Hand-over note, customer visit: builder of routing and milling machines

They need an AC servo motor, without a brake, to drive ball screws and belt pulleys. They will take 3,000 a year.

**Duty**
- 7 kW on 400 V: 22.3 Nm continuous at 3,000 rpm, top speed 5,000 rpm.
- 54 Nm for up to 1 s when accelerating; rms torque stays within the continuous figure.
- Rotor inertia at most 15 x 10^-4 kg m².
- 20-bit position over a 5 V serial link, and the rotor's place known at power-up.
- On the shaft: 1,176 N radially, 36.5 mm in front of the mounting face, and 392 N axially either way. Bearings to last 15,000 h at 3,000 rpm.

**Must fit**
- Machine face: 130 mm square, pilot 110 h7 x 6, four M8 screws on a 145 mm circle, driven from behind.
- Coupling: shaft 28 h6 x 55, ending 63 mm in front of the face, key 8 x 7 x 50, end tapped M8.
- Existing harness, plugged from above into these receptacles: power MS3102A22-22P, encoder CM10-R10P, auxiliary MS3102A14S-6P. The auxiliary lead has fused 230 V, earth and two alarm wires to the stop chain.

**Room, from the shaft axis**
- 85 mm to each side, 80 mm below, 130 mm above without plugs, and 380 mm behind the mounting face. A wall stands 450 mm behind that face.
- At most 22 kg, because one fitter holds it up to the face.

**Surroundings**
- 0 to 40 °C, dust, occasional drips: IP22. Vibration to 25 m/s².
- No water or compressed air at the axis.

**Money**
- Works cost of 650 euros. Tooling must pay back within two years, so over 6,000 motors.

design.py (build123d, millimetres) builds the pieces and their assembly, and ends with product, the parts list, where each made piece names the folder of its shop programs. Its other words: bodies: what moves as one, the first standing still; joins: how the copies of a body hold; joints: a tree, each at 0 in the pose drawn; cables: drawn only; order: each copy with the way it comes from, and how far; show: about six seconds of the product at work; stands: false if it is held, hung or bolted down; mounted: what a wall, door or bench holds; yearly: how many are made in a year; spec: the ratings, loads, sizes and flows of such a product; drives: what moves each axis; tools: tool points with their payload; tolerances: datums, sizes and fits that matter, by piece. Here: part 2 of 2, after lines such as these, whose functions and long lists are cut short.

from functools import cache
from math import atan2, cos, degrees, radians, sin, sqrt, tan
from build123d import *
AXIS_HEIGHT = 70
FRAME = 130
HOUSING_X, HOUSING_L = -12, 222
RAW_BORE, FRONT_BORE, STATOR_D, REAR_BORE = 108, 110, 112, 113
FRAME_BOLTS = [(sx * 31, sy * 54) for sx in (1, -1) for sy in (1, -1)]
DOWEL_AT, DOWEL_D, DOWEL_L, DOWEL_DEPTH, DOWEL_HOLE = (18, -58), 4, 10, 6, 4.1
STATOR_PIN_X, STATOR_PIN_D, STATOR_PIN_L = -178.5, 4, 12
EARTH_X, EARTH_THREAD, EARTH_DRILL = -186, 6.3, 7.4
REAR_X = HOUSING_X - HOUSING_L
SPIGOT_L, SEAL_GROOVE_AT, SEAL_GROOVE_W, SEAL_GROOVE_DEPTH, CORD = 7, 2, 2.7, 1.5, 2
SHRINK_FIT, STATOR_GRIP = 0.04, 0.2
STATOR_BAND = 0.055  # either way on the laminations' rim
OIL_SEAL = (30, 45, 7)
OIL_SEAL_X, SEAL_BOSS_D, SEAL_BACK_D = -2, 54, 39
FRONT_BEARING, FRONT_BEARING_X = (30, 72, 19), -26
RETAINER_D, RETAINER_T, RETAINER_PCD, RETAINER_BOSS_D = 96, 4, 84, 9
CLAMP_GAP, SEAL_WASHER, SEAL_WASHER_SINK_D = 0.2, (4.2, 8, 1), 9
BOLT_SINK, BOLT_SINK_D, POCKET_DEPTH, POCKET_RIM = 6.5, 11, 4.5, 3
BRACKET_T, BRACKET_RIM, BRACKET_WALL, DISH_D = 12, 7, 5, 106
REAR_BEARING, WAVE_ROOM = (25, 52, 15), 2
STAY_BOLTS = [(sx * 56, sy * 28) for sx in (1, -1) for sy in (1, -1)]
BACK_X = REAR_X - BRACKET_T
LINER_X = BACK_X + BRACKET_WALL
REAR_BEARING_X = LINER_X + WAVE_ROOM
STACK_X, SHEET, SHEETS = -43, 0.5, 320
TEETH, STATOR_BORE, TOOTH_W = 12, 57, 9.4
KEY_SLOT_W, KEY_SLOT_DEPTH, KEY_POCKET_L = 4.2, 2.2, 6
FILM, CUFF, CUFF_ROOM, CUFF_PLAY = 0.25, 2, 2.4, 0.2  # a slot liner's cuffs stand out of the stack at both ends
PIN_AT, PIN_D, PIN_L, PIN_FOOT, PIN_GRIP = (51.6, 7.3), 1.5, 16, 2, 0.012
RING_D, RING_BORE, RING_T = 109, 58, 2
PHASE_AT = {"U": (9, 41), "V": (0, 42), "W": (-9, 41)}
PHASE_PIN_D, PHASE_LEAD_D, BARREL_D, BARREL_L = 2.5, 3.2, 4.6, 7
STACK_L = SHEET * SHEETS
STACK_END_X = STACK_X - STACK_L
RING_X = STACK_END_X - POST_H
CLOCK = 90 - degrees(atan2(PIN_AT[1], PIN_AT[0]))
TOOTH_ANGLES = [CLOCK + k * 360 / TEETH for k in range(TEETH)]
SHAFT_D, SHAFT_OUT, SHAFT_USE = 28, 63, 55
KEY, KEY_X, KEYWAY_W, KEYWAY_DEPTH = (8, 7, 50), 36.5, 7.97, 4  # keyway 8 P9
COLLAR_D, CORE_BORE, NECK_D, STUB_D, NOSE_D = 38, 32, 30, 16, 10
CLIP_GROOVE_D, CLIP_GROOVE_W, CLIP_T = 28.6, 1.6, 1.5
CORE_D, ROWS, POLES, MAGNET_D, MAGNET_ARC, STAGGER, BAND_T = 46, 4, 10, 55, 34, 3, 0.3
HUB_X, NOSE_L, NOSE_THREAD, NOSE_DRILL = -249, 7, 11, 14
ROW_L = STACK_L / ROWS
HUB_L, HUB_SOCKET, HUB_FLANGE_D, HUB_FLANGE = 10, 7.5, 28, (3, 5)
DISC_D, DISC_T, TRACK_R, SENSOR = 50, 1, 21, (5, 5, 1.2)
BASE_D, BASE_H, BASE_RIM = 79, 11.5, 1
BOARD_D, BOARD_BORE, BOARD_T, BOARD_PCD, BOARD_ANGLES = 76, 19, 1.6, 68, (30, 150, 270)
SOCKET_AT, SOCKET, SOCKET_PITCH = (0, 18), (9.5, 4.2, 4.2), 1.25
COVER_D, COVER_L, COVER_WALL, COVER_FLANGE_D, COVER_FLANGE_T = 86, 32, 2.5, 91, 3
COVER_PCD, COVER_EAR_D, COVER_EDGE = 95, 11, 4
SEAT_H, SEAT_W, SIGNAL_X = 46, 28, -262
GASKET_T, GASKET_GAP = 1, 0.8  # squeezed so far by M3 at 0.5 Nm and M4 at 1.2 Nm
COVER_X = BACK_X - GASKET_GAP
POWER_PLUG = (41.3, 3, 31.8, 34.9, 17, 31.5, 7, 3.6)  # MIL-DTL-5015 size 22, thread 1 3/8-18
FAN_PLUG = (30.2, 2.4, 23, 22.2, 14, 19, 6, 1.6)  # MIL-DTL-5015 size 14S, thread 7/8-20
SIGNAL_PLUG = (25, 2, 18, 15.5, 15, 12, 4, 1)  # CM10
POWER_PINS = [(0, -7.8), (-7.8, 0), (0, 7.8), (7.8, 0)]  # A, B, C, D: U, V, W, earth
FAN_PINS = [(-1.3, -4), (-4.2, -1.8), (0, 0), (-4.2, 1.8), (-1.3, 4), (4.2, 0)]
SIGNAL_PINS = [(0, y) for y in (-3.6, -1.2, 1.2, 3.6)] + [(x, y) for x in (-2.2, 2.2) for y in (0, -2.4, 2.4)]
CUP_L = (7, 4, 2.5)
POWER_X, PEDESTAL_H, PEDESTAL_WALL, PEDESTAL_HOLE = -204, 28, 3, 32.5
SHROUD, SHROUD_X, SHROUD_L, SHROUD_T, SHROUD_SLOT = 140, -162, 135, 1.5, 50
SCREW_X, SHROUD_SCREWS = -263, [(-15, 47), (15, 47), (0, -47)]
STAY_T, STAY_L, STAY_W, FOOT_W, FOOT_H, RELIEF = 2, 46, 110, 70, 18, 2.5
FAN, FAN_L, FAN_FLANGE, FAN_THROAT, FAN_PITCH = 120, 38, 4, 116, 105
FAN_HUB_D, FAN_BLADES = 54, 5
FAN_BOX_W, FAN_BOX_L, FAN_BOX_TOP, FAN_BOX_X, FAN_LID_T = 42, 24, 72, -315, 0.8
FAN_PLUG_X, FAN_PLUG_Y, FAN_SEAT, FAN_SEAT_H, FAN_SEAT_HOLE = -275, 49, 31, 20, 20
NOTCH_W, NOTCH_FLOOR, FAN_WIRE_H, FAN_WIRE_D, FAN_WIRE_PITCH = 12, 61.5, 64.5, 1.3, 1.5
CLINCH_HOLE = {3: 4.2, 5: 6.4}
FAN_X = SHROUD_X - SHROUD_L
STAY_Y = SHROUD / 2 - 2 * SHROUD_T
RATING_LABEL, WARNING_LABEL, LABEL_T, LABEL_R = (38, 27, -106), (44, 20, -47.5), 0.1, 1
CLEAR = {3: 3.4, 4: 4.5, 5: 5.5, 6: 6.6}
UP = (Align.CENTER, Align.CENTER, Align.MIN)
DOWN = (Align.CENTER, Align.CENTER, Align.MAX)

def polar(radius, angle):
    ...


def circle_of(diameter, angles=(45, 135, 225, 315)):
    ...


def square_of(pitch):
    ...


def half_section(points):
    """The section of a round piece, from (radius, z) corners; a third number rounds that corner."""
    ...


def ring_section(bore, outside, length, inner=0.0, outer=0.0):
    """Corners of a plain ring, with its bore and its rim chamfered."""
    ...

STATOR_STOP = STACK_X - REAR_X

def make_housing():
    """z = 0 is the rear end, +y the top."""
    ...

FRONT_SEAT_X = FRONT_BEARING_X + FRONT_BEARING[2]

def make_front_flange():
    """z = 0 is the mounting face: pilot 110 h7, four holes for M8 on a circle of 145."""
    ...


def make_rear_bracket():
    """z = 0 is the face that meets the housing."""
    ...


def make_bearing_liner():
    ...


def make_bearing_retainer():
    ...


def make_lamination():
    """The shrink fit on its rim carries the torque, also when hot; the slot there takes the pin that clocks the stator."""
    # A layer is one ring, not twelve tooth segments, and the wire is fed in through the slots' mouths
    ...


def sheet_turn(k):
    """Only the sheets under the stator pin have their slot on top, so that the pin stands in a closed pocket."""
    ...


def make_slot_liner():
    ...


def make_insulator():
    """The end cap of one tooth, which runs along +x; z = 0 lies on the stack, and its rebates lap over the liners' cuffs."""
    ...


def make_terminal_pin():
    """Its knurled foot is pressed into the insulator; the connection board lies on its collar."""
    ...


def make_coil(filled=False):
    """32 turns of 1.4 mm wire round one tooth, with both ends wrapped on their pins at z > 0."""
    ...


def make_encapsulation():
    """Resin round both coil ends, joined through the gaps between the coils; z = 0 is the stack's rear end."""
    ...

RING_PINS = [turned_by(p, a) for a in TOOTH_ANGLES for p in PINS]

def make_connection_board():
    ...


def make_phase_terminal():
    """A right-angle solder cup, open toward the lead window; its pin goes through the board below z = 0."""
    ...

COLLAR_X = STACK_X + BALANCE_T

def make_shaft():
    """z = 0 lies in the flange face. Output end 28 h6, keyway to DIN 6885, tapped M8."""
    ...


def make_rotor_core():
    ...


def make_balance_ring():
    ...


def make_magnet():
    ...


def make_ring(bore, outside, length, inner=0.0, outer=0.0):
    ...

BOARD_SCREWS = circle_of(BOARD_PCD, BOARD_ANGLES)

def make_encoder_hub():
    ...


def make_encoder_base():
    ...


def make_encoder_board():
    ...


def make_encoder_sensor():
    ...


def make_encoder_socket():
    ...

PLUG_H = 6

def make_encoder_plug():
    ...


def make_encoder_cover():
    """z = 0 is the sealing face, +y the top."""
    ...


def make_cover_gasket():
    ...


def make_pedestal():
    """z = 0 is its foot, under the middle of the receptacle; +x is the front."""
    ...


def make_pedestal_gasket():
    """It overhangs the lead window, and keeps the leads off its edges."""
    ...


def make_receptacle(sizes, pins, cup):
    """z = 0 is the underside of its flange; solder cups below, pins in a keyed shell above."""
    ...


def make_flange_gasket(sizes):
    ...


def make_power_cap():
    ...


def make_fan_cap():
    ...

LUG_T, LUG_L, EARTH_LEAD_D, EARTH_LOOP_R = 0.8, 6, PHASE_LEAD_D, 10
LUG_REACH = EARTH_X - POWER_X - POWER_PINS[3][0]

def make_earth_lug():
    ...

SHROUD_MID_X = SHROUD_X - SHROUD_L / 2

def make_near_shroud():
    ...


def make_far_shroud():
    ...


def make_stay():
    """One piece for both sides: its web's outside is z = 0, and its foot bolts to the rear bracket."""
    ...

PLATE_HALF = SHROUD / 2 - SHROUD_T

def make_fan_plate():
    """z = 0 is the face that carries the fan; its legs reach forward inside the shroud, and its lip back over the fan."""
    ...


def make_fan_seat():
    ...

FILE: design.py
def make_grommet():
    """An edge grommet that slides into the fan plate's notch and hugs the five wires; z = 0 is the plate's back."""
    with BuildPart() as grommet:
        with Locations((0, NOTCH_FLOOR, 0)):
            Box(NOTCH_W, PLATE_HALF - NOTCH_FLOOR, SHROUD_T, align=(Align.CENTER, Align.MIN, Align.MIN))
        with Locations((0, NOTCH_FLOOR - 1, -0.5), (0, NOTCH_FLOOR - 1, SHROUD_T + 0.5)):
            Box(NOTCH_W + 1.6, PLATE_HALF - NOTCH_FLOOR + 1, 1, align=(Align.CENTER, Align.MIN, Align.CENTER))
        with BuildSketch():
            with Locations((0, FAN_WIRE_H)):
                SlotOverall(4 * FAN_WIRE_PITCH + FAN_WIRE_D + 0.1, FAN_WIRE_D + 0.1)
        extrude(amount=4, both=True, mode=Mode.SUBTRACT)
    return grommet.part


FAN_BOX_Z = FAN_BOX_X - FAN_X


def make_fan_frame():
    """z = 0 is its outlet face. Struts at the back carry its motor; the box on top holds its terminals and alarm contact."""
    with BuildPart() as frame:
        for z in (-FAN_FLANGE, -FAN_L):
            with BuildSketch(Plane.XY.offset(z)):
                RectangleRounded(FAN, FAN, 5)
                with Locations(*square_of(FAN_PITCH)):
                    Circle(CLEAR[4] / 2, mode=Mode.SUBTRACT)
            extrude(amount=FAN_FLANGE)
        Cylinder(FAN / 2 - 0.2, FAN_L, align=DOWN)
        with Locations((0, FAN_BOX_TOP - FAN_LID_T, FAN_BOX_Z)):
            Box(FAN_BOX_W, FAN_BOX_TOP - FAN / 2 + 4, FAN_BOX_L, align=(Align.CENTER, Align.MAX, Align.MAX))
        Cylinder(FAN_THROAT / 2, 2 * FAN_L, align=DOWN, mode=Mode.SUBTRACT)
        with BuildSketch(Plane.XY.offset(-FAN_L)):
            Circle(FAN_HUB_D / 2)
            with PolarLocations(FAN_THROAT / 4 + 0.5, 4):
                Rectangle(FAN_THROAT / 2, 5)
        extrude(amount=3)
        with Locations((0, 0, -FAN_L)):
            Cylinder(FAN_HUB_D / 2 - 3, FAN_L - 8, align=UP)
        with Locations((0, 0, -FAN_L + 3)):
            Cylinder(3.03, FAN_L, align=UP, mode=Mode.SUBTRACT)
    return frame.part


def make_fan_lid():
    with BuildPart() as lid:
        Box(FAN_BOX_L, FAN_BOX_W, FAN_LID_T, align=(Align.MAX, Align.CENTER, Align.MAX))
    return lid.part


def make_fan_impeller():
    middle = -FAN_L / 2 + 1
    with BuildPart() as blade:
        for radius, chord, pitch in ((FAN_HUB_D / 2 - 6, 30, 52), (FAN_THROAT / 2 + 2, 54, 26)):
            with BuildSketch(Plane.YZ.offset(radius)):
                with Locations((0, middle)):
                    Rectangle(chord, 1.5, rotation=pitch)
        loft()
        Cylinder(FAN_THROAT / 2 - 1.5, 2 * FAN_L, mode=Mode.INTERSECT)
    with BuildPart() as impeller:
        with Locations((0, 0, -2)):
            Cylinder(FAN_HUB_D / 2, FAN_L - 6, align=DOWN)
        fillet(impeller.edges().group_by(Axis.Z)[-1], 3)
        with PolarLocations(0, FAN_BLADES, 10):
            add(blade.part)
        with Locations((0, 0, -5)):
            Cylinder(FAN_HUB_D / 2 - 2, FAN_L, align=DOWN, mode=Mode.SUBTRACT)
            Cylinder(3, FAN_L - 8, align=DOWN)
    return impeller.part


GUARD_WIRE = 1.6


def make_fan_guard():
    """z = 0 lies on the fan or its plate."""
    # One on each side of the fan
    reach = FAN_PITCH / sqrt(2)
    with BuildPart() as guard:
        with PolarLocations(reach, 4, 45):
            Cylinder(4.5, GUARD_WIRE, align=UP)
        with BuildSketch():
            for angle in (45, 135):
                Rectangle(2 * reach, 2, rotation=angle)
        extrude(amount=GUARD_WIRE)
        with Locations((0, 0, GUARD_WIRE + 0.4)):
            for radius in range(8, 60, 7):
                Torus(radius, GUARD_WIRE / 2)
        with PolarLocations(reach, 4, 45):
            Hole(CLEAR[4] / 2)
    return guard.part


def label(length, width, _):
    with BuildPart() as film:
        with BuildSketch():
            RectangleRounded(length, width, LABEL_R)
        extrude(amount=LABEL_T)
    return film.part


def make_rating_label():
    return label(*RATING_LABEL)


def make_warning_label():
    return label(*WARNING_LABEL)


# Standard parts ------------------------------------------------------------------------------------

def make_cap_screw(size, length):
    head, key = {4: (7, 3), 5: (8.5, 4), 6: (10, 5)}[size]
    r, c = size / 2, size / 10
    with BuildPart() as screw:
        revolve(half_section([(0, -length), (r - c, -length), (r, c - length), (r, 0), (head / 2, 0), (head / 2, size - c), (head / 2 - c, size), (0, size)]), Axis.Z)
        with BuildSketch(Plane.XY.offset(size)):
            RegularPolygon(key / 2, 6, major_radius=False)
        extrude(amount=-0.55 * size, mode=Mode.SUBTRACT)
    return screw.part


def make_pan_screw(size, length):
    head, height = {3: (5.6, 2.4), 4: (8, 3.1), 5: (9.5, 3.7)}[size]
    with BuildPart() as screw:
        Cylinder(head / 2, height, align=UP)
        fillet(screw.edges().group_by(Axis.Z)[-1], 0.55 * height)
        Cylinder(size / 2, length, align=DOWN)
        chamfer(screw.edges().group_by(Axis.Z)[0], size / 10)
        with BuildSketch(Plane.XY.offset(height)):
            Rectangle(0.9 * size, size / 5)
            Rectangle(size / 5, 0.9 * size)
        extrude(amount=-0.55 * height, mode=Mode.SUBTRACT)
    return screw.part


def make_lock_nut():
    with BuildPart() as nut:
        with BuildSketch():
            RegularPolygon(7 / 2, 6, major_radius=False)
        extrude(amount=3.2)
        Cylinder(6.8 / 2, 5, align=UP)
        Hole(4 / 2)
    return nut.part


def make_clinch_nut(size):
    body, height = {3: (6.3, 1.5), 5: (8.7, 2)}[size]
    with BuildPart() as nut:
        Cylinder(body / 2, height, align=UP)
        Cylinder(CLINCH_HOLE[size] / 2, 0.9, align=DOWN)
        Hole(size / 2)
    return nut.part


LOCK_WASHER_T = {4: 0.5, 5: 0.6}


def make_lock_washer(size):
    with BuildPart() as washer:
        with BuildSketch():
            Circle(size)
            Circle((size + 0.3) / 2, mode=Mode.SUBTRACT)
            with PolarLocations(size, 11):
                Rectangle(2, 0.4, mode=Mode.SUBTRACT)
        extrude(amount=LOCK_WASHER_T[size])
    return washer.part


def make_spring_pin():
    """As driven in; it is 0.5 larger when free."""
    with BuildPart() as pin:
        revolve(half_section(ring_section(STATOR_PIN_D - 1.6, STATOR_PIN_D + 0.04, STATOR_PIN_L, 0, 0.6)), Axis.Z, 350)
    return pin.part


def make_dowel():
    with BuildPart() as dowel:
        Cylinder(DOWEL_D / 2, DOWEL_L, align=UP)
        chamfer(dowel.edges().filter_by(GeomType.CIRCLE), 0.4)
    return dowel.part


def make_key():
    with BuildPart() as key:
        with BuildSketch():
            SlotOverall(KEY[2], KEY[0])
        extrude(amount=KEY[1])
        chamfer(key.edges().filter_by(Plane.XY), 0.3)
    return key.part


def make_circlip():
    with BuildPart() as clip:
        with BuildSketch():
            with Locations((0, -0.6)):
                Circle(CLIP_GROOVE_D / 2 + 2.9)
            with Locations((3.4, 16.6), (-3.4, 16.6)):
                Circle(2.6)
                Circle(1, mode=Mode.SUBTRACT)
            Circle(CLIP_GROOVE_D / 2, mode=Mode.SUBTRACT)
            Rectangle(2, COLLAR_D, align=(Align.CENTER, Align.MIN), mode=Mode.SUBTRACT)
        extrude(amount=CLIP_T)
    return clip.part


def make_oil_seal():
    bore, outside, width = OIL_SEAL
    a, b = bore / 2, outside / 2
    with BuildPart() as seal:
        section = [(b, width - 0.5), (b - 0.5, width), (a + 0.6, width), (a + 1, 3.5), (a, 2.2), (a, 1.8), (a + 1, 1), (a + 2.6, 1), (a + 2.6, width - 1.6), (b - 1.8, width - 1.6), (b - 1.8, 0), (b - 0.4, 0), (b, 0.8)]
        revolve(half_section(section), Axis.Z)
    return seal.part


def make_o_ring(bore):
    with BuildPart() as ring:
        Torus((bore + CORD) / 2, CORD / 2)
    return ring.part


def make_wave_washer():
    """Four waves, 3.5 high when free, which press with 135 N; drawn 0.1 into each of its seats."""
    thick, rise = 0.5, WAVE_ROOM - 0.5 + 0.2
    rims = [Edge.make_spline([Vector(*polar(r, a), rise * (1 - cos(radians(4 * a))) / 2 - 0.1) for a in range(0, 360, 15)], periodic=True) for r in (22, 25.5)]
    with BuildPart() as washer:
        add(Solid.extrude(Face.make_surface_from_curves(*rims), (0, 0, thick)))
    return washer.part


def make_bearing_rings(sizes):
    """Inner ring with its raceway, and outer ring with its balls and seals."""
    bore, outside, width = sizes
    between, ball = bore + 0.32 * (outside - bore), 0.29 * (outside - bore)
    with BuildPart() as inner:
        revolve(half_section(ring_section(bore, between, width, 0.3)), Axis.Z)
        with Locations((0, 0, width / 2)):
            Torus((bore + outside) / 4, ball / 2 + 0.02, mode=Mode.SUBTRACT)
    with BuildPart() as outer:
        revolve(half_section(ring_section(between + 0.2, outside, width, 0, 0.3)), Axis.Z)
        with Locations((0, 0, width / 2)):
            Torus((bore + outside) / 4, ball / 2)
        for z in (0, width - 0.4):
            with BuildSketch(Plane.XY.offset(z)):
                Circle(outside / 2 - 0.16 * (outside - bore))
            extrude(amount=0.4, mode=Mode.SUBTRACT)
    return inner.part, outer.part


# Places --------------------------------------------------------------------------------------------

def forward(x, y=0, z=0, turn=0):
    """On or beside the axis, with the piece's z toward the shaft end and its y up."""
    return Pos(x, y, AXIS_HEIGHT + z) * Plane.YZ.location * Rot(0, 0, turn)


def backward(x, y=0, z=0, turn=0):
    return forward(x, y, z) * Rot(0, 180, 0) * Rot(0, 0, turn)


def upright(x, y, z):
    return Pos(x, y, AXIS_HEIGHT + z)


def inward(x, side, y, z=0, ahead=1):
    """On the near (-1) or far (1) side, with the piece's z toward the axis."""
    return Plane((x, side * y, AXIS_HEIGHT + z), (ahead, 0, 0), (0, -side, 0)).location


TOP = FRAME / 2
PEDESTAL_Z = TOP + GASKET_GAP
POWER_Z = PEDESTAL_Z + PEDESTAL_H + GASKET_GAP
SIGNAL_PLUG_Z = SEAT_H + GASKET_GAP
FAN_PLUG_Z = SHROUD / 2 + FAN_SEAT_H + GASKET_GAP
SQUEEZE = (GASKET_T + GASKET_GAP) / 2
BOARD_X = BACK_X - BASE_H
GROOVE_MID = SEAL_GROOVE_AT + SEAL_GROOVE_W / 2
GUARD_X = FAN_X - FAN_L

if __name__ == "__main__":
    lamination, slot_liner, insulator, pin, coil = make_lamination(), make_slot_liner(), make_insulator(), make_terminal_pin(), make_coil()
    core, magnet, balance_ring, terminal, stay, dowel = make_rotor_core(), make_magnet(), make_balance_ring(), make_phase_terminal(), make_stay(), make_dowel()
    front_inner, front_outer = make_bearing_rings(FRONT_BEARING)
    rear_inner, rear_outer = make_bearing_rings(REAR_BEARING)
    frame_bolt, retainer_screw, stay_bolt = make_cap_screw(6, 20), make_cap_screw(4, 30), make_cap_screw(5, 12)
    power_screw, seat_screw, board_screw, signal_screw = make_pan_screw(3, 40), make_pan_screw(3, 30), make_pan_screw(3, 20), make_pan_screw(3, 6)
    cover_screw, fan_screw, guard_screw, shroud_screw = make_pan_screw(4, 10), make_pan_screw(4, 14), make_pan_screw(4, 12), make_pan_screw(5, 10)
    nut, stay_nut, seat_nut = make_lock_nut(), make_clinch_nut(5), make_clinch_nut(3)
    seal_washer, shroud_washer, guard = make_ring(*SEAL_WASHER), make_lock_washer(5), make_fan_guard()
    side_screws = [(side, SCREW_X + x, z) for side in (-1, 1) for x, z in SHROUD_SCREWS]
    assembly = Compound(children=[
        forward(REAR_X) * make_housing(),  # Housing-1
        forward(0) * make_front_flange(),  # Front flange-1
        forward(REAR_X) * make_rear_bracket(),  # Rear bracket-1
        *[forward(x, *DOWEL_AT) * dowel for x in (HOUSING_X - DOWEL_DEPTH, REAR_X + DOWEL_DEPTH - DOWEL_L)],  # Dowel
        *[place * frame_bolt for place in [forward(-BOLT_SINK, *p) for p in FRAME_BOLTS] + [backward(REAR_X - BRACKET_RIM, *p) for p in FRAME_BOLTS]],  # Frame bolt
        forward(HOUSING_X - GROOVE_MID) * make_o_ring(FRONT_BORE - 2 * SEAL_GROOVE_DEPTH),  # Front O-ring-1
        forward(REAR_X + GROOVE_MID) * make_o_ring(REAR_BORE - 2 * SEAL_GROOVE_DEPTH),  # Rear O-ring-1
        forward(OIL_SEAL_X) * make_oil_seal(),  # Oil seal-1
        forward(FRONT_BEARING_X) * front_outer,  # Front bearing outer-1
        forward(FRONT_BEARING_X) * front_inner,  # Front bearing inner-1
        forward(FRONT_BEARING_X - RETAINER_T) * make_bearing_retainer(),  # Bearing retainer-1
        *[forward(-SEAL_WASHER[2], *p) * seal_washer for p in circle_of(RETAINER_PCD)],  # Sealing washer
        *[forward(0, *p) * retainer_screw for p in circle_of(RETAINER_PCD)],  # Retainer screw
        forward(LINER_X) * make_bearing_liner(),  # Bearing liner-1
        forward(LINER_X) * make_wave_washer(),  # Wave washer-1
        forward(REAR_BEARING_X) * rear_outer,  # Rear bearing outer-1
        forward(REAR_BEARING_X) * rear_inner,  # Rear bearing inner-1
        *[backward(STACK_X - k * SHEET, turn=sheet_turn(k)) * lamination for k in range(SHEETS)],  # Lamination
        upright(STATOR_PIN_X, 0, STATOR_D / 2 - KEY_SLOT_DEPTH + 0.1) * make_spring_pin(),  # Stator pin-1
        *[backward(STACK_X + CUFF, turn=a + 180 / TEETH) * slot_liner for a in TOOTH_ANGLES],  # Slot liner
        *[place * insulator for place in [backward(STACK_END_X, turn=a) for a in TOOTH_ANGLES] + [backward(STACK_X, turn=a) * Rot(180, 0, 0) for a in TOOTH_ANGLES]],  # Insulator
        *[backward(STACK_END_X - PIN_FOOT) * Pos(*p) * pin for p in RING_PINS],  # Terminal pin
        *[backward(STACK_END_X, turn=a) * coil for a in TOOTH_ANGLES],  # Coil
        backward(STACK_END_X, turn=CLOCK) * make_encapsulation(),  # Encapsulation-1
        backward(RING_X) * make_connection_board(),  # Connection board-1
        *[backward(RING_X - RING_T) * Pos(*p) * terminal for p in PHASE_AT.values()],  # Phase terminal
        forward(0) * make_shaft(),  # Shaft-1
        upright(KEY_X, 0, SHAFT_D / 2 - KEYWAY_DEPTH) * make_key(),  # Key-1
        forward(FRONT_SEAT_X) * make_circlip(),  # Circlip-1
        *[backward(x) * balance_ring for x in (COLLAR_X, STACK_END_X)],  # Balance ring
        *[backward(STACK_X - row * ROW_L) * core for row in range(ROWS)],  # Rotor core
        *[backward(STACK_X - row * ROW_L - 0.1, turn=k * 360 / POLES + row % 2 * STAGGER) * magnet for row in range(ROWS) for k in range(POLES)],  # Magnet
        backward(STACK_X) * make_ring(MAGNET_D + 0.04, MAGNET_D + 2 * BAND_T, STACK_L),  # Magnet wrap-1
        backward(HUB_X) * make_encoder_hub(),  # Encoder hub-1
        backward(HUB_X - HUB_FLANGE[1]) * make_ring(STUB_D + 0.04, DISC_D, DISC_T),  # Encoder disc-1
        backward(HUB_X - HUB_L) * make_cap_screw(4, 12),  # Hub screw-1
        backward(BACK_X) * make_encoder_base(),  # Encoder base-1
        backward(BOARD_X) * make_encoder_board(),  # Encoder board-1
        backward(BOARD_X, 0, -TRACK_R) * make_encoder_sensor(),  # Encoder sensor-1
        backward(BOARD_X - BOARD_T, *SOCKET_AT) * make_encoder_socket(),  # Encoder socket-1
        backward(BOARD_X - BOARD_T, *SOCKET_AT) * make_encoder_plug(),  # Encoder plug-1
        *[backward(BOARD_X - BOARD_T, *p) * board_screw for p in BOARD_SCREWS],  # Board screw
        backward(COVER_X + SQUEEZE) * make_cover_gasket(),  # Cover gasket-1
        backward(COVER_X) * make_encoder_cover(),  # Encoder cover-1
        *[backward(COVER_X - COVER_FLANGE_T, *p) * cover_screw for p in circle_of(COVER_PCD)],  # Cover screw
        upright(SIGNAL_X, 0, SIGNAL_PLUG_Z - SQUEEZE) * make_flange_gasket(SIGNAL_PLUG),  # Encoder receptacle gasket-1
        upright(SIGNAL_X, 0, SIGNAL_PLUG_Z) * make_receptacle(SIGNAL_PLUG, SIGNAL_PINS, CUP_L[2]),  # Encoder receptacle-1
        *[upright(SIGNAL_X + x, y, SIGNAL_PLUG_Z + SIGNAL_PLUG[1]) * signal_screw for x, y in square_of(SIGNAL_PLUG[2])],  # Encoder receptacle screw
        upright(EARTH_X, 0, TOP) * make_earth_lug(),  # Earth lug-1
        upright(EARTH_X, 0, TOP + LUG_T) * make_lock_washer(4),  # Earth lock washer-1
        upright(EARTH_X, 0, TOP + LUG_T + LOCK_WASHER_T[4]) * make_pan_screw(4, 6),  # Earth screw-1
        upright(POWER_X, 0, PEDESTAL_Z - SQUEEZE) * make_pedestal_gasket(),  # Pedestal gasket-1
        upright(POWER_X, 0, PEDESTAL_Z) * make_pedestal(),  # Pedestal-1
        upright(POWER_X, 0, POWER_Z - SQUEEZE) * make_flange_gasket(POWER_PLUG),  # Power receptacle gasket-1
        upright(POWER_X, 0, POWER_Z) * make_receptacle(POWER_PLUG, POWER_PINS, CUP_L[0]),  # Power receptacle-1
        *[upright(POWER_X + x, y, POWER_Z + POWER_PLUG[1]) * power_screw for x, y in square_of(POWER_PLUG[2])],  # Pedestal screw
        upright(POWER_X, 0, POWER_Z + POWER_PLUG[1] + POWER_PLUG[4]) * make_power_cap(),  # Power cap-1
        *[inward(SCREW_X, side, STAY_Y) * stay for side in (-1, 1)],  # Stay
        *[inward(x, side, STAY_Y - STAY_T, z) * stay_nut for side, x, z in side_screws],  # Stay nut
        *[backward(BACK_X - STAY_T, *p) * stay_bolt for p in STAY_BOLTS],  # Stay bolt
        forward(FAN_X) * make_fan_plate(),  # Fan plate-1
        forward(FAN_X, FAN_PLUG_Y) * make_grommet(),  # Grommet-1
        forward(FAN_X) * make_fan_frame(),  # Fan frame-1
        upright(FAN_BOX_X, 0, FAN_BOX_TOP) * make_fan_lid(),  # Fan terminal lid-1
        forward(FAN_X) * make_fan_impeller(),  # Fan impeller-1
        *[place * guard for place in (forward(FAN_X + SHROUD_T), backward(GUARD_X))],  # Fan guard
        *[forward(FAN_X + SHROUD_T + GUARD_WIRE, *p) * fan_screw for p in square_of(FAN_PITCH)],  # Fan screw
        *[backward(GUARD_X - GUARD_WIRE, *p) * guard_screw for p in square_of(FAN_PITCH)],  # Guard screw
        *[place * nut for place in [backward(FAN_X - FAN_FLANGE, *p) for p in square_of(FAN_PITCH)] + [forward(GUARD_X + FAN_FLANGE, *p) for p in square_of(FAN_PITCH)]],  # Fan nut
        inward(SHROUD_MID_X, -1, SHROUD / 2, ahead=-1) * make_near_shroud(),  # Near shroud-1
        inward(SHROUD_MID_X, 1, SHROUD / 2) * make_far_shroud(),  # Far shroud-1
        *[inward(x, side, SHROUD / 2, z) * Rot(180, 0, 0) * shroud_washer for side, x, z in side_screws],  # Shroud lock washer
        *[inward(x, side, SHROUD / 2 + LOCK_WASHER_T[5], z) * Rot(180, 0, 0) * shroud_screw for side, x, z in side_screws],  # Shroud screw
        *[upright(FAN_PLUG_X + x, FAN_PLUG_Y + y, PLATE_HALF) * Rot(180, 0, 0) * seat_nut for x, y in square_of(FAN_PLUG[2])],  # Seat nut
        upright(FAN_PLUG_X, FAN_PLUG_Y, SHROUD / 2) * make_fan_seat(),  # Fan receptacle seat-1
        upright(FAN_PLUG_X, FAN_PLUG_Y, FAN_PLUG_Z - SQUEEZE) * make_flange_gasket(FAN_PLUG),  # Fan receptacle gasket-1
        upright(FAN_PLUG_X, FAN_PLUG_Y, FAN_PLUG_Z) * make_receptacle(FAN_PLUG, FAN_PINS, CUP_L[1]),  # Fan receptacle-1
        *[upright(FAN_PLUG_X + x, FAN_PLUG_Y + y, FAN_PLUG_Z + FAN_PLUG[1]) * seat_screw for x, y in square_of(FAN_PLUG[2])],  # Seat screw
        upright(FAN_PLUG_X, FAN_PLUG_Y, FAN_PLUG_Z + FAN_PLUG[1] + FAN_PLUG[4]) * make_fan_cap(),  # Fan cap-1
        upright(RATING_LABEL[2], 0, TOP) * make_rating_label(),  # Rating label-1
        upright(WARNING_LABEL[2], 0, TOP) * make_warning_label(),  # Warning label-1
    ])


def copies(piece, count, first=1):
    return [f"{piece}-{k}" for k in range(first, first + count)]


def made(piece, material, finish):
    return {piece: {"folder": piece.lower().replace(" ", "_"), "material": material, "finish": finish}}


def bought(piece, name, finish=None, material=None, grams=None, **more):
    given = {"bought": name, "finish": finish, "material": material, "grams": grams, **more}
    return {piece: {key: value for key, value in given.items() if value is not None}}


def put(names, way=None, travel=None, **more):
    step = {"put": [names] if isinstance(names, str) else names, **more}
    return {**step, "from": way, "travel": travel} if way else step


def axial(x, y=0, z=0):
    return [x, y, AXIS_HEIGHT + z]


def lead(diameter, colour, *points):
    return {"d": diameter, "finish": f"{colour} rubber", "through": [["frame", place, way] for place, way in points]}


FRONT, REAR, ABOVE, BELOW, NEAR, FAR = [1, 0, 0], [-1, 0, 0], [0, 0, 1], [0, 0, -1], [0, -1, 0], [0, 1, 0]
BLACK = "#302e2f paint"
LAMINATIONS, COILS, MAGNETS = copies("Lamination", SHEETS), copies("Coil", TEETH), copies("Magnet", ROWS * POLES)
POWER_CUP_Z = POWER_Z - POWER_PLUG[6] - CUP_L[0]
FAN_CUP_Z = FAN_PLUG_Z - FAN_PLUG[6] - CUP_L[1]
SIGNAL_CUP_Z = SIGNAL_PLUG_Z - SIGNAL_PLUG[6] - CUP_L[2]
PLUG_X = BOARD_X - BOARD_T - PLUG_H


def phase_lead(k, colour):
    (y, z), (cup_x, cup_y) = list(PHASE_AT.values())[k], POWER_PINS[k]
    x = RING_X - RING_T - BARREL_D / 2 - 0.2
    return lead(PHASE_LEAD_D, colour, (axial(x, -y, z + BARREL_L), ABOVE), (axial(x, -y, RING_D / 2 - 2), ABOVE), (axial(POWER_X + cup_x, cup_y, POWER_CUP_Z), ABOVE))


def earth_lead():
    """Its loop in the pedestal lets the receptacle be lifted out for soldering."""
    x, r, z = EARTH_X - LUG_REACH, EARTH_LOOP_R, TOP + BARREL_D / 2 + 0.1
    return lead(EARTH_LEAD_D, "green", (axial(x, 0, z), NEAR), (axial(x + r, -r, z), FRONT), (axial(x + 2 * r, 0, z), FAR), (axial(x + r, r, z + 1), [-0.98, 0, 0.2]),
                (axial(x + 1.5, LUG_L - 0.5, z + 4), [-0.5, -0.7, 0.5]), (axial(x, 0, POWER_CUP_Z), ABOVE))


def encoder_lead(k, colour):
    """Its loop in the cover, clear of the hub, lets the cover be held aside for plugging in."""
    x, y, z, (cup_x, cup_y) = PLUG_X - 8 + k, (k - 2) * SOCKET_PITCH, SOCKET_AT[1], SIGNAL_PINS[(0, 1, 4, 2, 3)[k]]
    return lead(0.9, colour, (axial(PLUG_X, y, z), REAR), (axial(x, 6, z), FAR), (axial(x, 20, z), FAR), (axial(x, 25, z + 5), ABOVE), (axial(x, 20, z + 10), NEAR),
                (axial(SIGNAL_X + cup_x, cup_y, SIGNAL_CUP_Z), ABOVE))


def fan_lead(k):
    beside, (cup_x, cup_y) = (k - 2) * FAN_WIRE_PITCH, FAN_PINS[k]
    x, y = FAN_BOX_X - 8 - beside, FAN_PLUG_Y + beside
    return lead(FAN_WIRE_D, "white", (axial(x, FAN_BOX_W / 2, FAN_WIRE_H), FAR), (axial(x, FAN_PLUG_Y - 16, FAN_WIRE_H), FAR), (axial(FAN_BOX_X + 8, y, FAN_WIRE_H), FRONT),
                (axial(FAN_X + 5, y, FAN_WIRE_H), FRONT), (axial(FAN_PLUG_X + cup_x, FAN_PLUG_Y + cup_y, FAN_CUP_Z), ABOVE))


FAN_UNIT = "axial fan motor 120 x 38, 230 V 17 W, impedance protected, with stall alarm"
product = {
    "name": "Fan-cooled AC servo motor, 7 kW, 130 mm flange",
    "yearly": 3000,
    "pieces": {
        **made("Housing", "aluminium 6063-T6", BLACK),
        **made("Front flange", "aluminium A380", BLACK),
        **made("Rear bracket", "aluminium A380", BLACK),
        **made("Bearing retainer", "mild steel S235", "zinc steel"),
        **made("Bearing liner", "steel C45", "steel"),
        **made("Lamination", "electrical steel M400-50A", "steel"),
        **made("Slot liner", "PET", "#e8e2cc plastic"),
        **made("Insulator", "PBT-GF30 V0", "#e8e2cc plastic"),
        **made("Terminal pin", "brass C260", "tin"),
        **made("Connection board", "FR4", "green plastic"),
        **made("Shaft", "steel C45", "steel"),
        **made("Balance ring", "stainless steel 303", "stainless steel"),
        **made("Rotor core", "structural steel S355", "steel"),
        **made("Encoder hub", "aluminium 6061-T6", "aluminium"),
        **made("Encoder base", "aluminium 6061-T6", "aluminium"),
        **made("Encoder board", "FR4", "green plastic"),
        **made("Encoder cover", "aluminium A380", BLACK),
        **made("Cover gasket", "rubber NBR", "black rubber"),
        **made("Pedestal", "aluminium A380", BLACK),
        **made("Pedestal gasket", "rubber NBR", "black rubber"),
        **made("Power cap", "rubber EPDM", "black plastic"),
        **made("Fan cap", "rubber EPDM", "black plastic"),
        **made("Stay", "steel DC01", "zinc steel"),
        **made("Fan plate", "steel DC01", "zinc steel"),
        **made("Near shroud", "steel DC01", BLACK),
        **made("Far shroud", "steel DC01", BLACK),
        **made("Fan receptacle seat", "aluminium 6063-T6", BLACK),
        **made("Rating label", "PET", "white plastic"),
        **made("Warning label", "PET", "white plastic"),
        **bought("Coil", "enamelled copper wire 1.4 mm, class H, 32 turns", "copper", "copper", 165),  # only the wire is bought; the maker winds it
        **bought("Encapsulation", "filled epoxy potting resin, class H", "clear", "epoxy", 330),  # only the resin is bought; the maker pours it under vacuum
        **bought("Magnet", "sintered NdFeB arc magnet N42SH, R27.5 x R23 x 40", "nickel", "NdFeB", 20),
        **bought("Magnet wrap", "glass-fibre epoxy banding tape", "#c9b56a plastic", "glass fibre", 14),  # only the tape is bought; the maker winds and cures it
        **bought("Phase terminal", "right-angle solder cup terminal for boards, 4 mm2, 30 A", "tin", "copper", 1.5),
        **bought("Earth lug", "flag ring terminal M4, 4 mm2", "tin", "copper", 1.5),
        **bought("Front bearing outer", "sealed ball bearing 6306-2RS, 30 x 72 x 19", "steel", "bearing steel 100Cr6", 250),
        **bought("Front bearing inner", "sealed ball bearing 6306-2RS, 30 x 72 x 19", "steel", "bearing steel 100Cr6", 100),
        **bought("Rear bearing outer", "BEARING 6205"),  # sealed and greased, 6205-2RS
        **bought("Rear bearing inner", "BEARING 6205"),
        **bought("Wave washer", "bearing preload wave washer 51 x 44 x 0.5, four waves, free height 3.5", "blackened steel", "spring steel", 2, flexible=True),
        **bought("Circlip", "circlip DIN 471 30 x 1.5", "blackened steel", "spring steel", 3.3, flexible=True),
        **bought("Oil seal", "radial shaft seal 30 x 45 x 7", "black rubber", "rubber FKM", 10),
        **bought("Front O-ring", "ORING 107x2", material="rubber NBR"),
        **bought("Rear O-ring", "ORING 110x2", material="rubber NBR"),
        **bought("Key", "parallel key DIN 6885 A 8 x 7 x 50", "steel", "steel C45", 21),
        **bought("Encoder disc", "chrome-on-glass code disc 50 x 16 x 1, 2048 lines, index and three commutation tracks for 10 poles", "chrome", "glass", 4.4),
        **bought("Encoder sensor", "reflective optical encoder chip with LED, sine, cosine, index and commutation U, V, W, 3.3 V", "black plastic", "epoxy", 0.1),
        **bought("Encoder socket", "JST GH connector, 5 poles", "white plastic", "PA6", 0.2),  # header and plug are two articles, held together by the plug's latch
        **bought("Encoder plug", "JST GH connector, 5 poles", "white plastic", "PA6", 0.1),
        **bought("Power receptacle", "receptacle MS3102A22-22P, 4 pins, 46 A 500 V", BLACK, "aluminium", 60),
        **bought("Fan receptacle", "receptacle MS3102A14S-6P, 6 pins, 13 A 200 V AC", BLACK, "aluminium", 20),
        **bought("Encoder receptacle", "receptacle CM10-R10P, 10 pins, 3 A", "nickel", "zinc", 18),
        **bought("Power receptacle gasket", "flange gasket, shell size 22", "black rubber", "rubber NBR", 1),
        **bought("Fan receptacle gasket", "flange gasket, shell size 14S", "black rubber", "rubber NBR", 0.7),
        **bought("Encoder receptacle gasket", "flange gasket for CM10", "black rubber", "rubber NBR", 0.6),
        **bought("Fan frame", FAN_UNIT, "black paint", "aluminium", 440),
        **bought("Fan terminal lid", FAN_UNIT, "zinc steel", "steel DC01", 8),
        **bought("Fan impeller", FAN_UNIT, "black plastic", "PBT-GF30 V0", 150),
        **bought("Fan guard", "wire finger guard, 120 mm", "chrome", "steel", 35),
        **bought("Grommet", "edge grommet for a 12 mm notch", "black rubber", "rubber EPDM", 0.4),
        **bought("Stator pin", "slotted spring pin ISO 8752 4 x 12", "blackened steel", "spring steel", 0.7),
        **bought("Sealing washer", "sealing ring DIN 7603 A 4 x 8 x 1", "copper", "copper", 0.3),
        **bought("Dowel", "ISO2338 4x10"),
        **bought("Frame bolt", "ISO4762 M6x20"),
        **bought("Retainer screw", "ISO4762 M4x30"),
        **bought("Hub screw", "ISO4762 M4x12"),
        **bought("Stay bolt", "ISO4762 M5x12"),
        **bought("Board screw", "ISO7045 M3x20"),
        **bought("Cover screw", "ISO7045 M4x10"),
        **bought("Encoder receptacle screw", "ISO7045 M3x6", "zinc steel"),
        **bought("Earth lock washer", "toothed lock washer DIN 6798 A 4.3", "zinc steel", "spring steel", 0.1),
        **bought("Earth screw", "ISO7045 M4x6"),
        **bought("Pedestal screw", "pan head screw DIN 7985, M3 x 40", "zinc steel", "steel", 2.2, threads=[{"male": True, "d": 3, "pitch": 0.5, "from": [0, 0, 0], "to": [0, 0, -40]}]),
        **bought("Seat screw", "ISO7045 M3x30", "zinc steel"),
        **bought("Shroud screw", "ISO7045 M5x10", "zinc steel"),
        **bought("Shroud lock washer", "toothed lock washer DIN 6798 A 5.3", "zinc steel", "spring steel", 0.2),
        **bought("Fan screw", "ISO7045 M4x14", "zinc steel"),
        **bought("Guard screw", "ISO7045 M4x12", "zinc steel"),
        **bought("Fan nut", "ISO10511 M4", "zinc steel"),
        **bought("Stay nut", "CLINCH M5"),
        **bought("Seat nut", "CLINCH M3"),
    },
    "bodies": {
        "frame": ["Housing-1"],
        "rotor": ["Shaft-1", "Key-1", "Circlip-1", "Front bearing inner-1", "Rear bearing inner-1", *copies("Balance ring", 2), *copies("Rotor core", ROWS), *MAGNETS,
                  "Magnet wrap-1", "Encoder hub-1", "Encoder disc-1", "Hub screw-1"],
        "impeller": ["Fan impeller-1"],
    },
    # Every screw without a lock washer or lock nut goes in with thread-locking compound, which has no join of its own here
    "joins": [
        *[[a, b, "glue"] for a, b in zip(LAMINATIONS, LAMINATIONS[1:])],  # baked bonding varnish
        *[[sheet, "Housing-1", "press"] for sheet in LAMINATIONS],  # shrunk in, with the housing at 170 C
        *[[COILS[k % TEETH], f"Insulator-{k + 1}", "linked"] for k in range(2 * TEETH)],
        *[[f"Terminal pin-{k + 1}", other, how] for k in range(2 * TEETH)
          for other, how in ((f"Insulator-{k // 2 + 1}", "press"), (COILS[k // 2], "solder"), ("Connection board-1", "solder"))],
        *[[name, "Connection board-1", "solder"] for name in copies("Phase terminal", 3)],
        *[[name, "Encapsulation-1", "glue"] for name in COILS],
        *[[name, "Shaft-1", "press"] for name in ["Key-1", "Front bearing inner-1", "Rear bearing inner-1", *copies("Balance ring", 2), *copies("Rotor core", ROWS)]],
        *[[name, other, "glue"] for k, name in enumerate(MAGNETS) for other in (f"Rotor core-{k // POLES + 1}", "Magnet wrap-1")],
        ["Encoder disc-1", "Encoder hub-1", "glue"],
        ["Encoder sensor-1", "Encoder board-1", "solder"],
        ["Encoder socket-1", "Encoder board-1", "solder"],
        ["Stator pin-1", "Housing-1", "press"],
        ["Bearing liner-1", "Rear bracket-1", "press"],
        ["Oil seal-1", "Front flange-1", "press"],
        *[[name, "Housing-1", "press"] for name in copies("Dowel", 2)],
        *[[name, f"Stay-{k // 3 + 1}", "press"] for k, name in enumerate(copies("Stay nut", 6))],
        *[[name, "Far shroud-1", "press"] for name in copies("Seat nut", 4)],
        ["Power cap-1", "Power receptacle-1", "press"],
        ["Fan cap-1", "Fan receptacle-1", "press"],
        ["Rating label-1", "Housing-1", "glue"],
        ["Warning label-1", "Housing-1", "glue"],
    ],
    "joints": [
        {"name": "shaft", "type": "hinge", "on": "frame", "moves": "rotor", "at": axial(FRONT_SEAT_X), "axis": FRONT},
        {"name": "fan", "type": "hinge", "on": "frame", "moves": "impeller", "at": axial(FAN_X - FAN_L / 2), "axis": FRONT},
    ],
    "drives": [
        {"joint": "shaft", "by": ["Lamination-1", "Magnet-1"], "rated": 22.3, "peak": 54, "speed": 30000, "brake": False},
        {"joint": "fan", "by": ["Fan frame-1", "Fan impeller-1"], "rated": 0.02, "peak": 0.03, "speed": 18000, "brake": False},
    ],
    "tools": [{"on": "Shaft-1", "at": axial(KEY_X), "payload_kg": 120}],

    # Motor: 3 x 400 V from the amplifier, 19.5 A rated and 52 A peak; power receptacle A, B, C to U, V, W, leads of 3.5 mm2, connection board, coils in star.
    # The sequence U, V, W turns the shaft anticlockwise, seen from its end; the encoder's commutation tracks give the rotor's place at power-up.
    # The amplifier, fused in its cabinet, trips on overcurrent and overload, and its safety input is the stop; the motor has no fuse and no brake.
    # Earth: power receptacle D, by a lead of 3.5 mm2, to its own screw in a bare thread of the housing; toothed washers bond the shroud through its paint.
    # Encoder: 5 V, 0.15 A from the amplifier; encoder receptacle to the keyed plug: 5 V, 0 V, an RS-485 pair and the shield. The board's circuit that drives and clamps the pair is still to be worked out.
    # Fan: 230 V, 0.11 A from a fused feed in the cabinet; fan receptacle to the terminal box: two supply wires, two alarm wires for the stop chain, and earth.
    "cables": [
        *[phase_lead(k, colour) for k, colour in enumerate(("red", "white", "blue"))],
        earth_lead(),
        *[encoder_lead(k, colour) for k, colour in enumerate(("red", "black", "green", "blue", "white"))],
        *[fan_lead(k) for k in range(5)],
    ],
    "order": [
        put("Housing-1"),
        put("Dowel-1", FRONT, 12),
        put("Dowel-2", REAR, 12),
        {"group": "stator", "steps": [
            put(LAMINATIONS[0]),
            *[put(sheet, REAR, 2 * SHEET) for sheet in LAMINATIONS[1:]],
            put(copies("Slot liner", TEETH), REAR, STACK_L + 5),
            put(copies("Insulator", TEETH), REAR, 20),
            put(copies("Insulator", TEETH, TEETH + 1), FRONT, 20),
            put(copies("Terminal pin", 2 * TEETH), REAR, 20),
            put(COILS, in_place="wound"),
            {"group": "connection ring", "steps": [put("Connection board-1"), put(copies("Phase terminal", 3), REAR, 10)]},
            put("@connection ring", REAR, 20),
            put("Encapsulation-1", in_place="poured"),
        ]},
        put("@stator", REAR, 205),
        put("Stator pin-1", ABOVE, 20),
        put("Earth lug-1", ABOVE, 15),
        put("Earth lock washer-1", ABOVE, 15),
        put("Earth screw-1", ABOVE, 15),
        put("Pedestal gasket-1", ABOVE, 15),
        put("Pedestal-1", ABOVE, 30),
        put("Power receptacle gasket-1", ABOVE, 10),
        put("Power receptacle-1", ABOVE, 25),  # its phase leads drop into their terminals and are soldered from the open rear end
        put(copies("Pedestal screw", 4), ABOVE, 60),
        {"group": "rotor", "steps": [
            put("Shaft-1"),
            put("Balance ring-1", REAR, 230),
            *[put(name, REAR, 230 - k * ROW_L) for k, name in enumerate(copies("Rotor core", ROWS))],
            *[put(MAGNETS[row * POLES:(row + 1) * POLES], REAR, 230 - row * ROW_L) for row in range(ROWS)],
            put("Balance ring-2", REAR, 60),
            put("Magnet wrap-1", in_place="wound"),
            put(["Rear bearing inner-1", "Rear bearing outer-1"], REAR, 40),
            put(["Front bearing inner-1", "Front bearing outer-1"], FRONT, 95),
            put("Circlip-1", FRONT, 75),
            {"group": "flange", "steps": [put("Front flange-1"), put("Front O-ring-1", REAR, 20)]},
            put("@flange", FRONT, 100),
            put("Bearing retainer-1", REAR, 240),
            put(copies("Sealing washer", 4), FRONT, 15),
            put(copies("Retainer screw", 4), FRONT, 40),
            put("Oil seal-1", FRONT, 70),
        ]},
        put("@rotor", FRONT, 250),
        put(copies("Frame bolt", 4), FRONT, 35),
        {"group": "bracket", "steps": [put("Rear bracket-1"), put("Bearing liner-1", FRONT, 25), put("Wave washer-1", FRONT, 25), put("Rear O-ring-1", FRONT, 15)]},
        put("@bracket", REAR, 45),
        put(copies("Frame bolt", 4, 5), REAR, 35),
        {"group": "code wheel", "steps": [put("Encoder hub-1"), put("Encoder disc-1", REAR, 10)]},
        put("@code wheel", REAR, 15),
        put("Hub screw-1", REAR, 20),
        put("Encoder base-1", REAR, 25),
        {"group": "reader", "steps": [put("Encoder board-1"), put("Encoder sensor-1", FRONT, 5), put("Encoder socket-1", REAR, 5)]},
        put("@reader", REAR, 15),
        put(copies("Board screw", 3), REAR, 30),
        put("Encoder plug-1", REAR, 10),
        put("Cover gasket-1", REAR, 30),
        put("Encoder cover-1", REAR, 35),
        put(copies("Cover screw", 4), REAR, 45),
        put("Encoder receptacle gasket-1", ABOVE, 10),
        put("Encoder receptacle-1", ABOVE, 15),
        put(copies("Encoder receptacle screw", 4), ABOVE, 25),
        {"group": "near stay", "steps": [put("Stay-1"), put(copies("Stay nut", 3), FAR, 8)]},
        put("@near stay", REAR, 45),
        {"group": "far stay", "steps": [put("Stay-2"), put(copies("Stay nut", 3, 4), NEAR, 8)]},
        put("@far stay", REAR, 45),
        put(copies("Stay bolt", 4), REAR, 50),
        {"group": "fan", "steps": [
            put(["Fan frame-1", "Fan impeller-1", "Fan terminal lid-1"]),
            put("Fan plate-1", FRONT, 20),
            put("Fan guard-1", FRONT, 60),
            put(copies("Fan screw", 4), FRONT, 20),
            put(copies("Fan nut", 2), path=[[-8, 0, 0], [0, 0, 20]]),
            put(copies("Fan nut", 2, 3), path=[[-8, 0, 0], [0, 0, -20]]),
            put("Fan guard-2", REAR, 15),
            put(copies("Guard screw", 4), REAR, 20),
            put(copies("Fan nut", 2, 5), path=[[8, 0, 0], [0, 0, 20]]),
            put(copies("Fan nut", 2, 7), path=[[8, 0, 0], [0, 0, -20]]),
            put("Grommet-1", ABOVE, 12),
        ]},
        put("@fan", REAR, 60),
        put("Near shroud-1", NEAR, 75),
        put(copies("Shroud lock washer", 3), NEAR, 10),
        put(copies("Shroud screw", 3), NEAR, 15),
        {"group": "far side", "steps": [put("Far shroud-1"), put(copies("Seat nut", 4), BELOW, 8)]},
        put("@far side", FAR, 75),
        put(copies("Shroud lock washer", 3, 4), FAR, 10),
        put(copies("Shroud screw", 3, 4), FAR, 15),
        put("Fan receptacle seat-1", ABOVE, 15),
        put("Fan receptacle gasket-1", ABOVE, 10),
        put("Fan receptacle-1", ABOVE, 20),
        put(copies("Seat screw", 4), ABOVE, 50),
        put("Key-1", ABOVE, 12),
        put(["Rating label-1", "Warning label-1"], ABOVE, 10),
        put(["Power cap-1", "Fan cap-1"], ABOVE, 25),
    ],
    "tolerances": {
        "Housing": {"features": [{"at": [STATOR_D / 2, 0, STATOR_STOP - STACK_L / 2], "size": "JS7"}]},
        "Lamination": {"features": [{"at": [(STATOR_D + STATOR_GRIP) / 2, 0, SHEET / 2], "size": [-STATOR_BAND, STATOR_BAND]}]},
    },
    # The fan turns clockwise, seen from the shaft end, and so blows forward along the ribs
    "show": [
        {"move": {"fan": -720}, "seconds": 1, "steady": True},
        {"move": {"shaft": 720, "fan": -2160}, "seconds": 2},
        {"move": {"shaft": 450, "fan": -2880}, "seconds": 1},
        {"move": {"shaft": 540, "fan": -3240}, "seconds": 0.5},
        {"move": {"shaft": 0, "fan": -4320}, "seconds": 1.5},
    ],
    "stands": False,
    "mounted": ["Front flange-1"],
    "spec": {
        "grams": 18500,
        "size": [403, 149, 187],
        "mates": [["Front flange-1", "PCD 145"], ["Shaft-1", "M8"]],
        "volts": 400,
        "ip": 22,
        "loads": [
            {"on": "Shaft-1", "newtons": 1176, "way": BELOW, "at": axial(KEY_X)},
            {"on": "Shaft-1", "newtons": 392, "way": REAR, "at": axial(SHAFT_OUT)},
            {"joint": "shaft", "newton_metres": 54},
        ],
    },
}
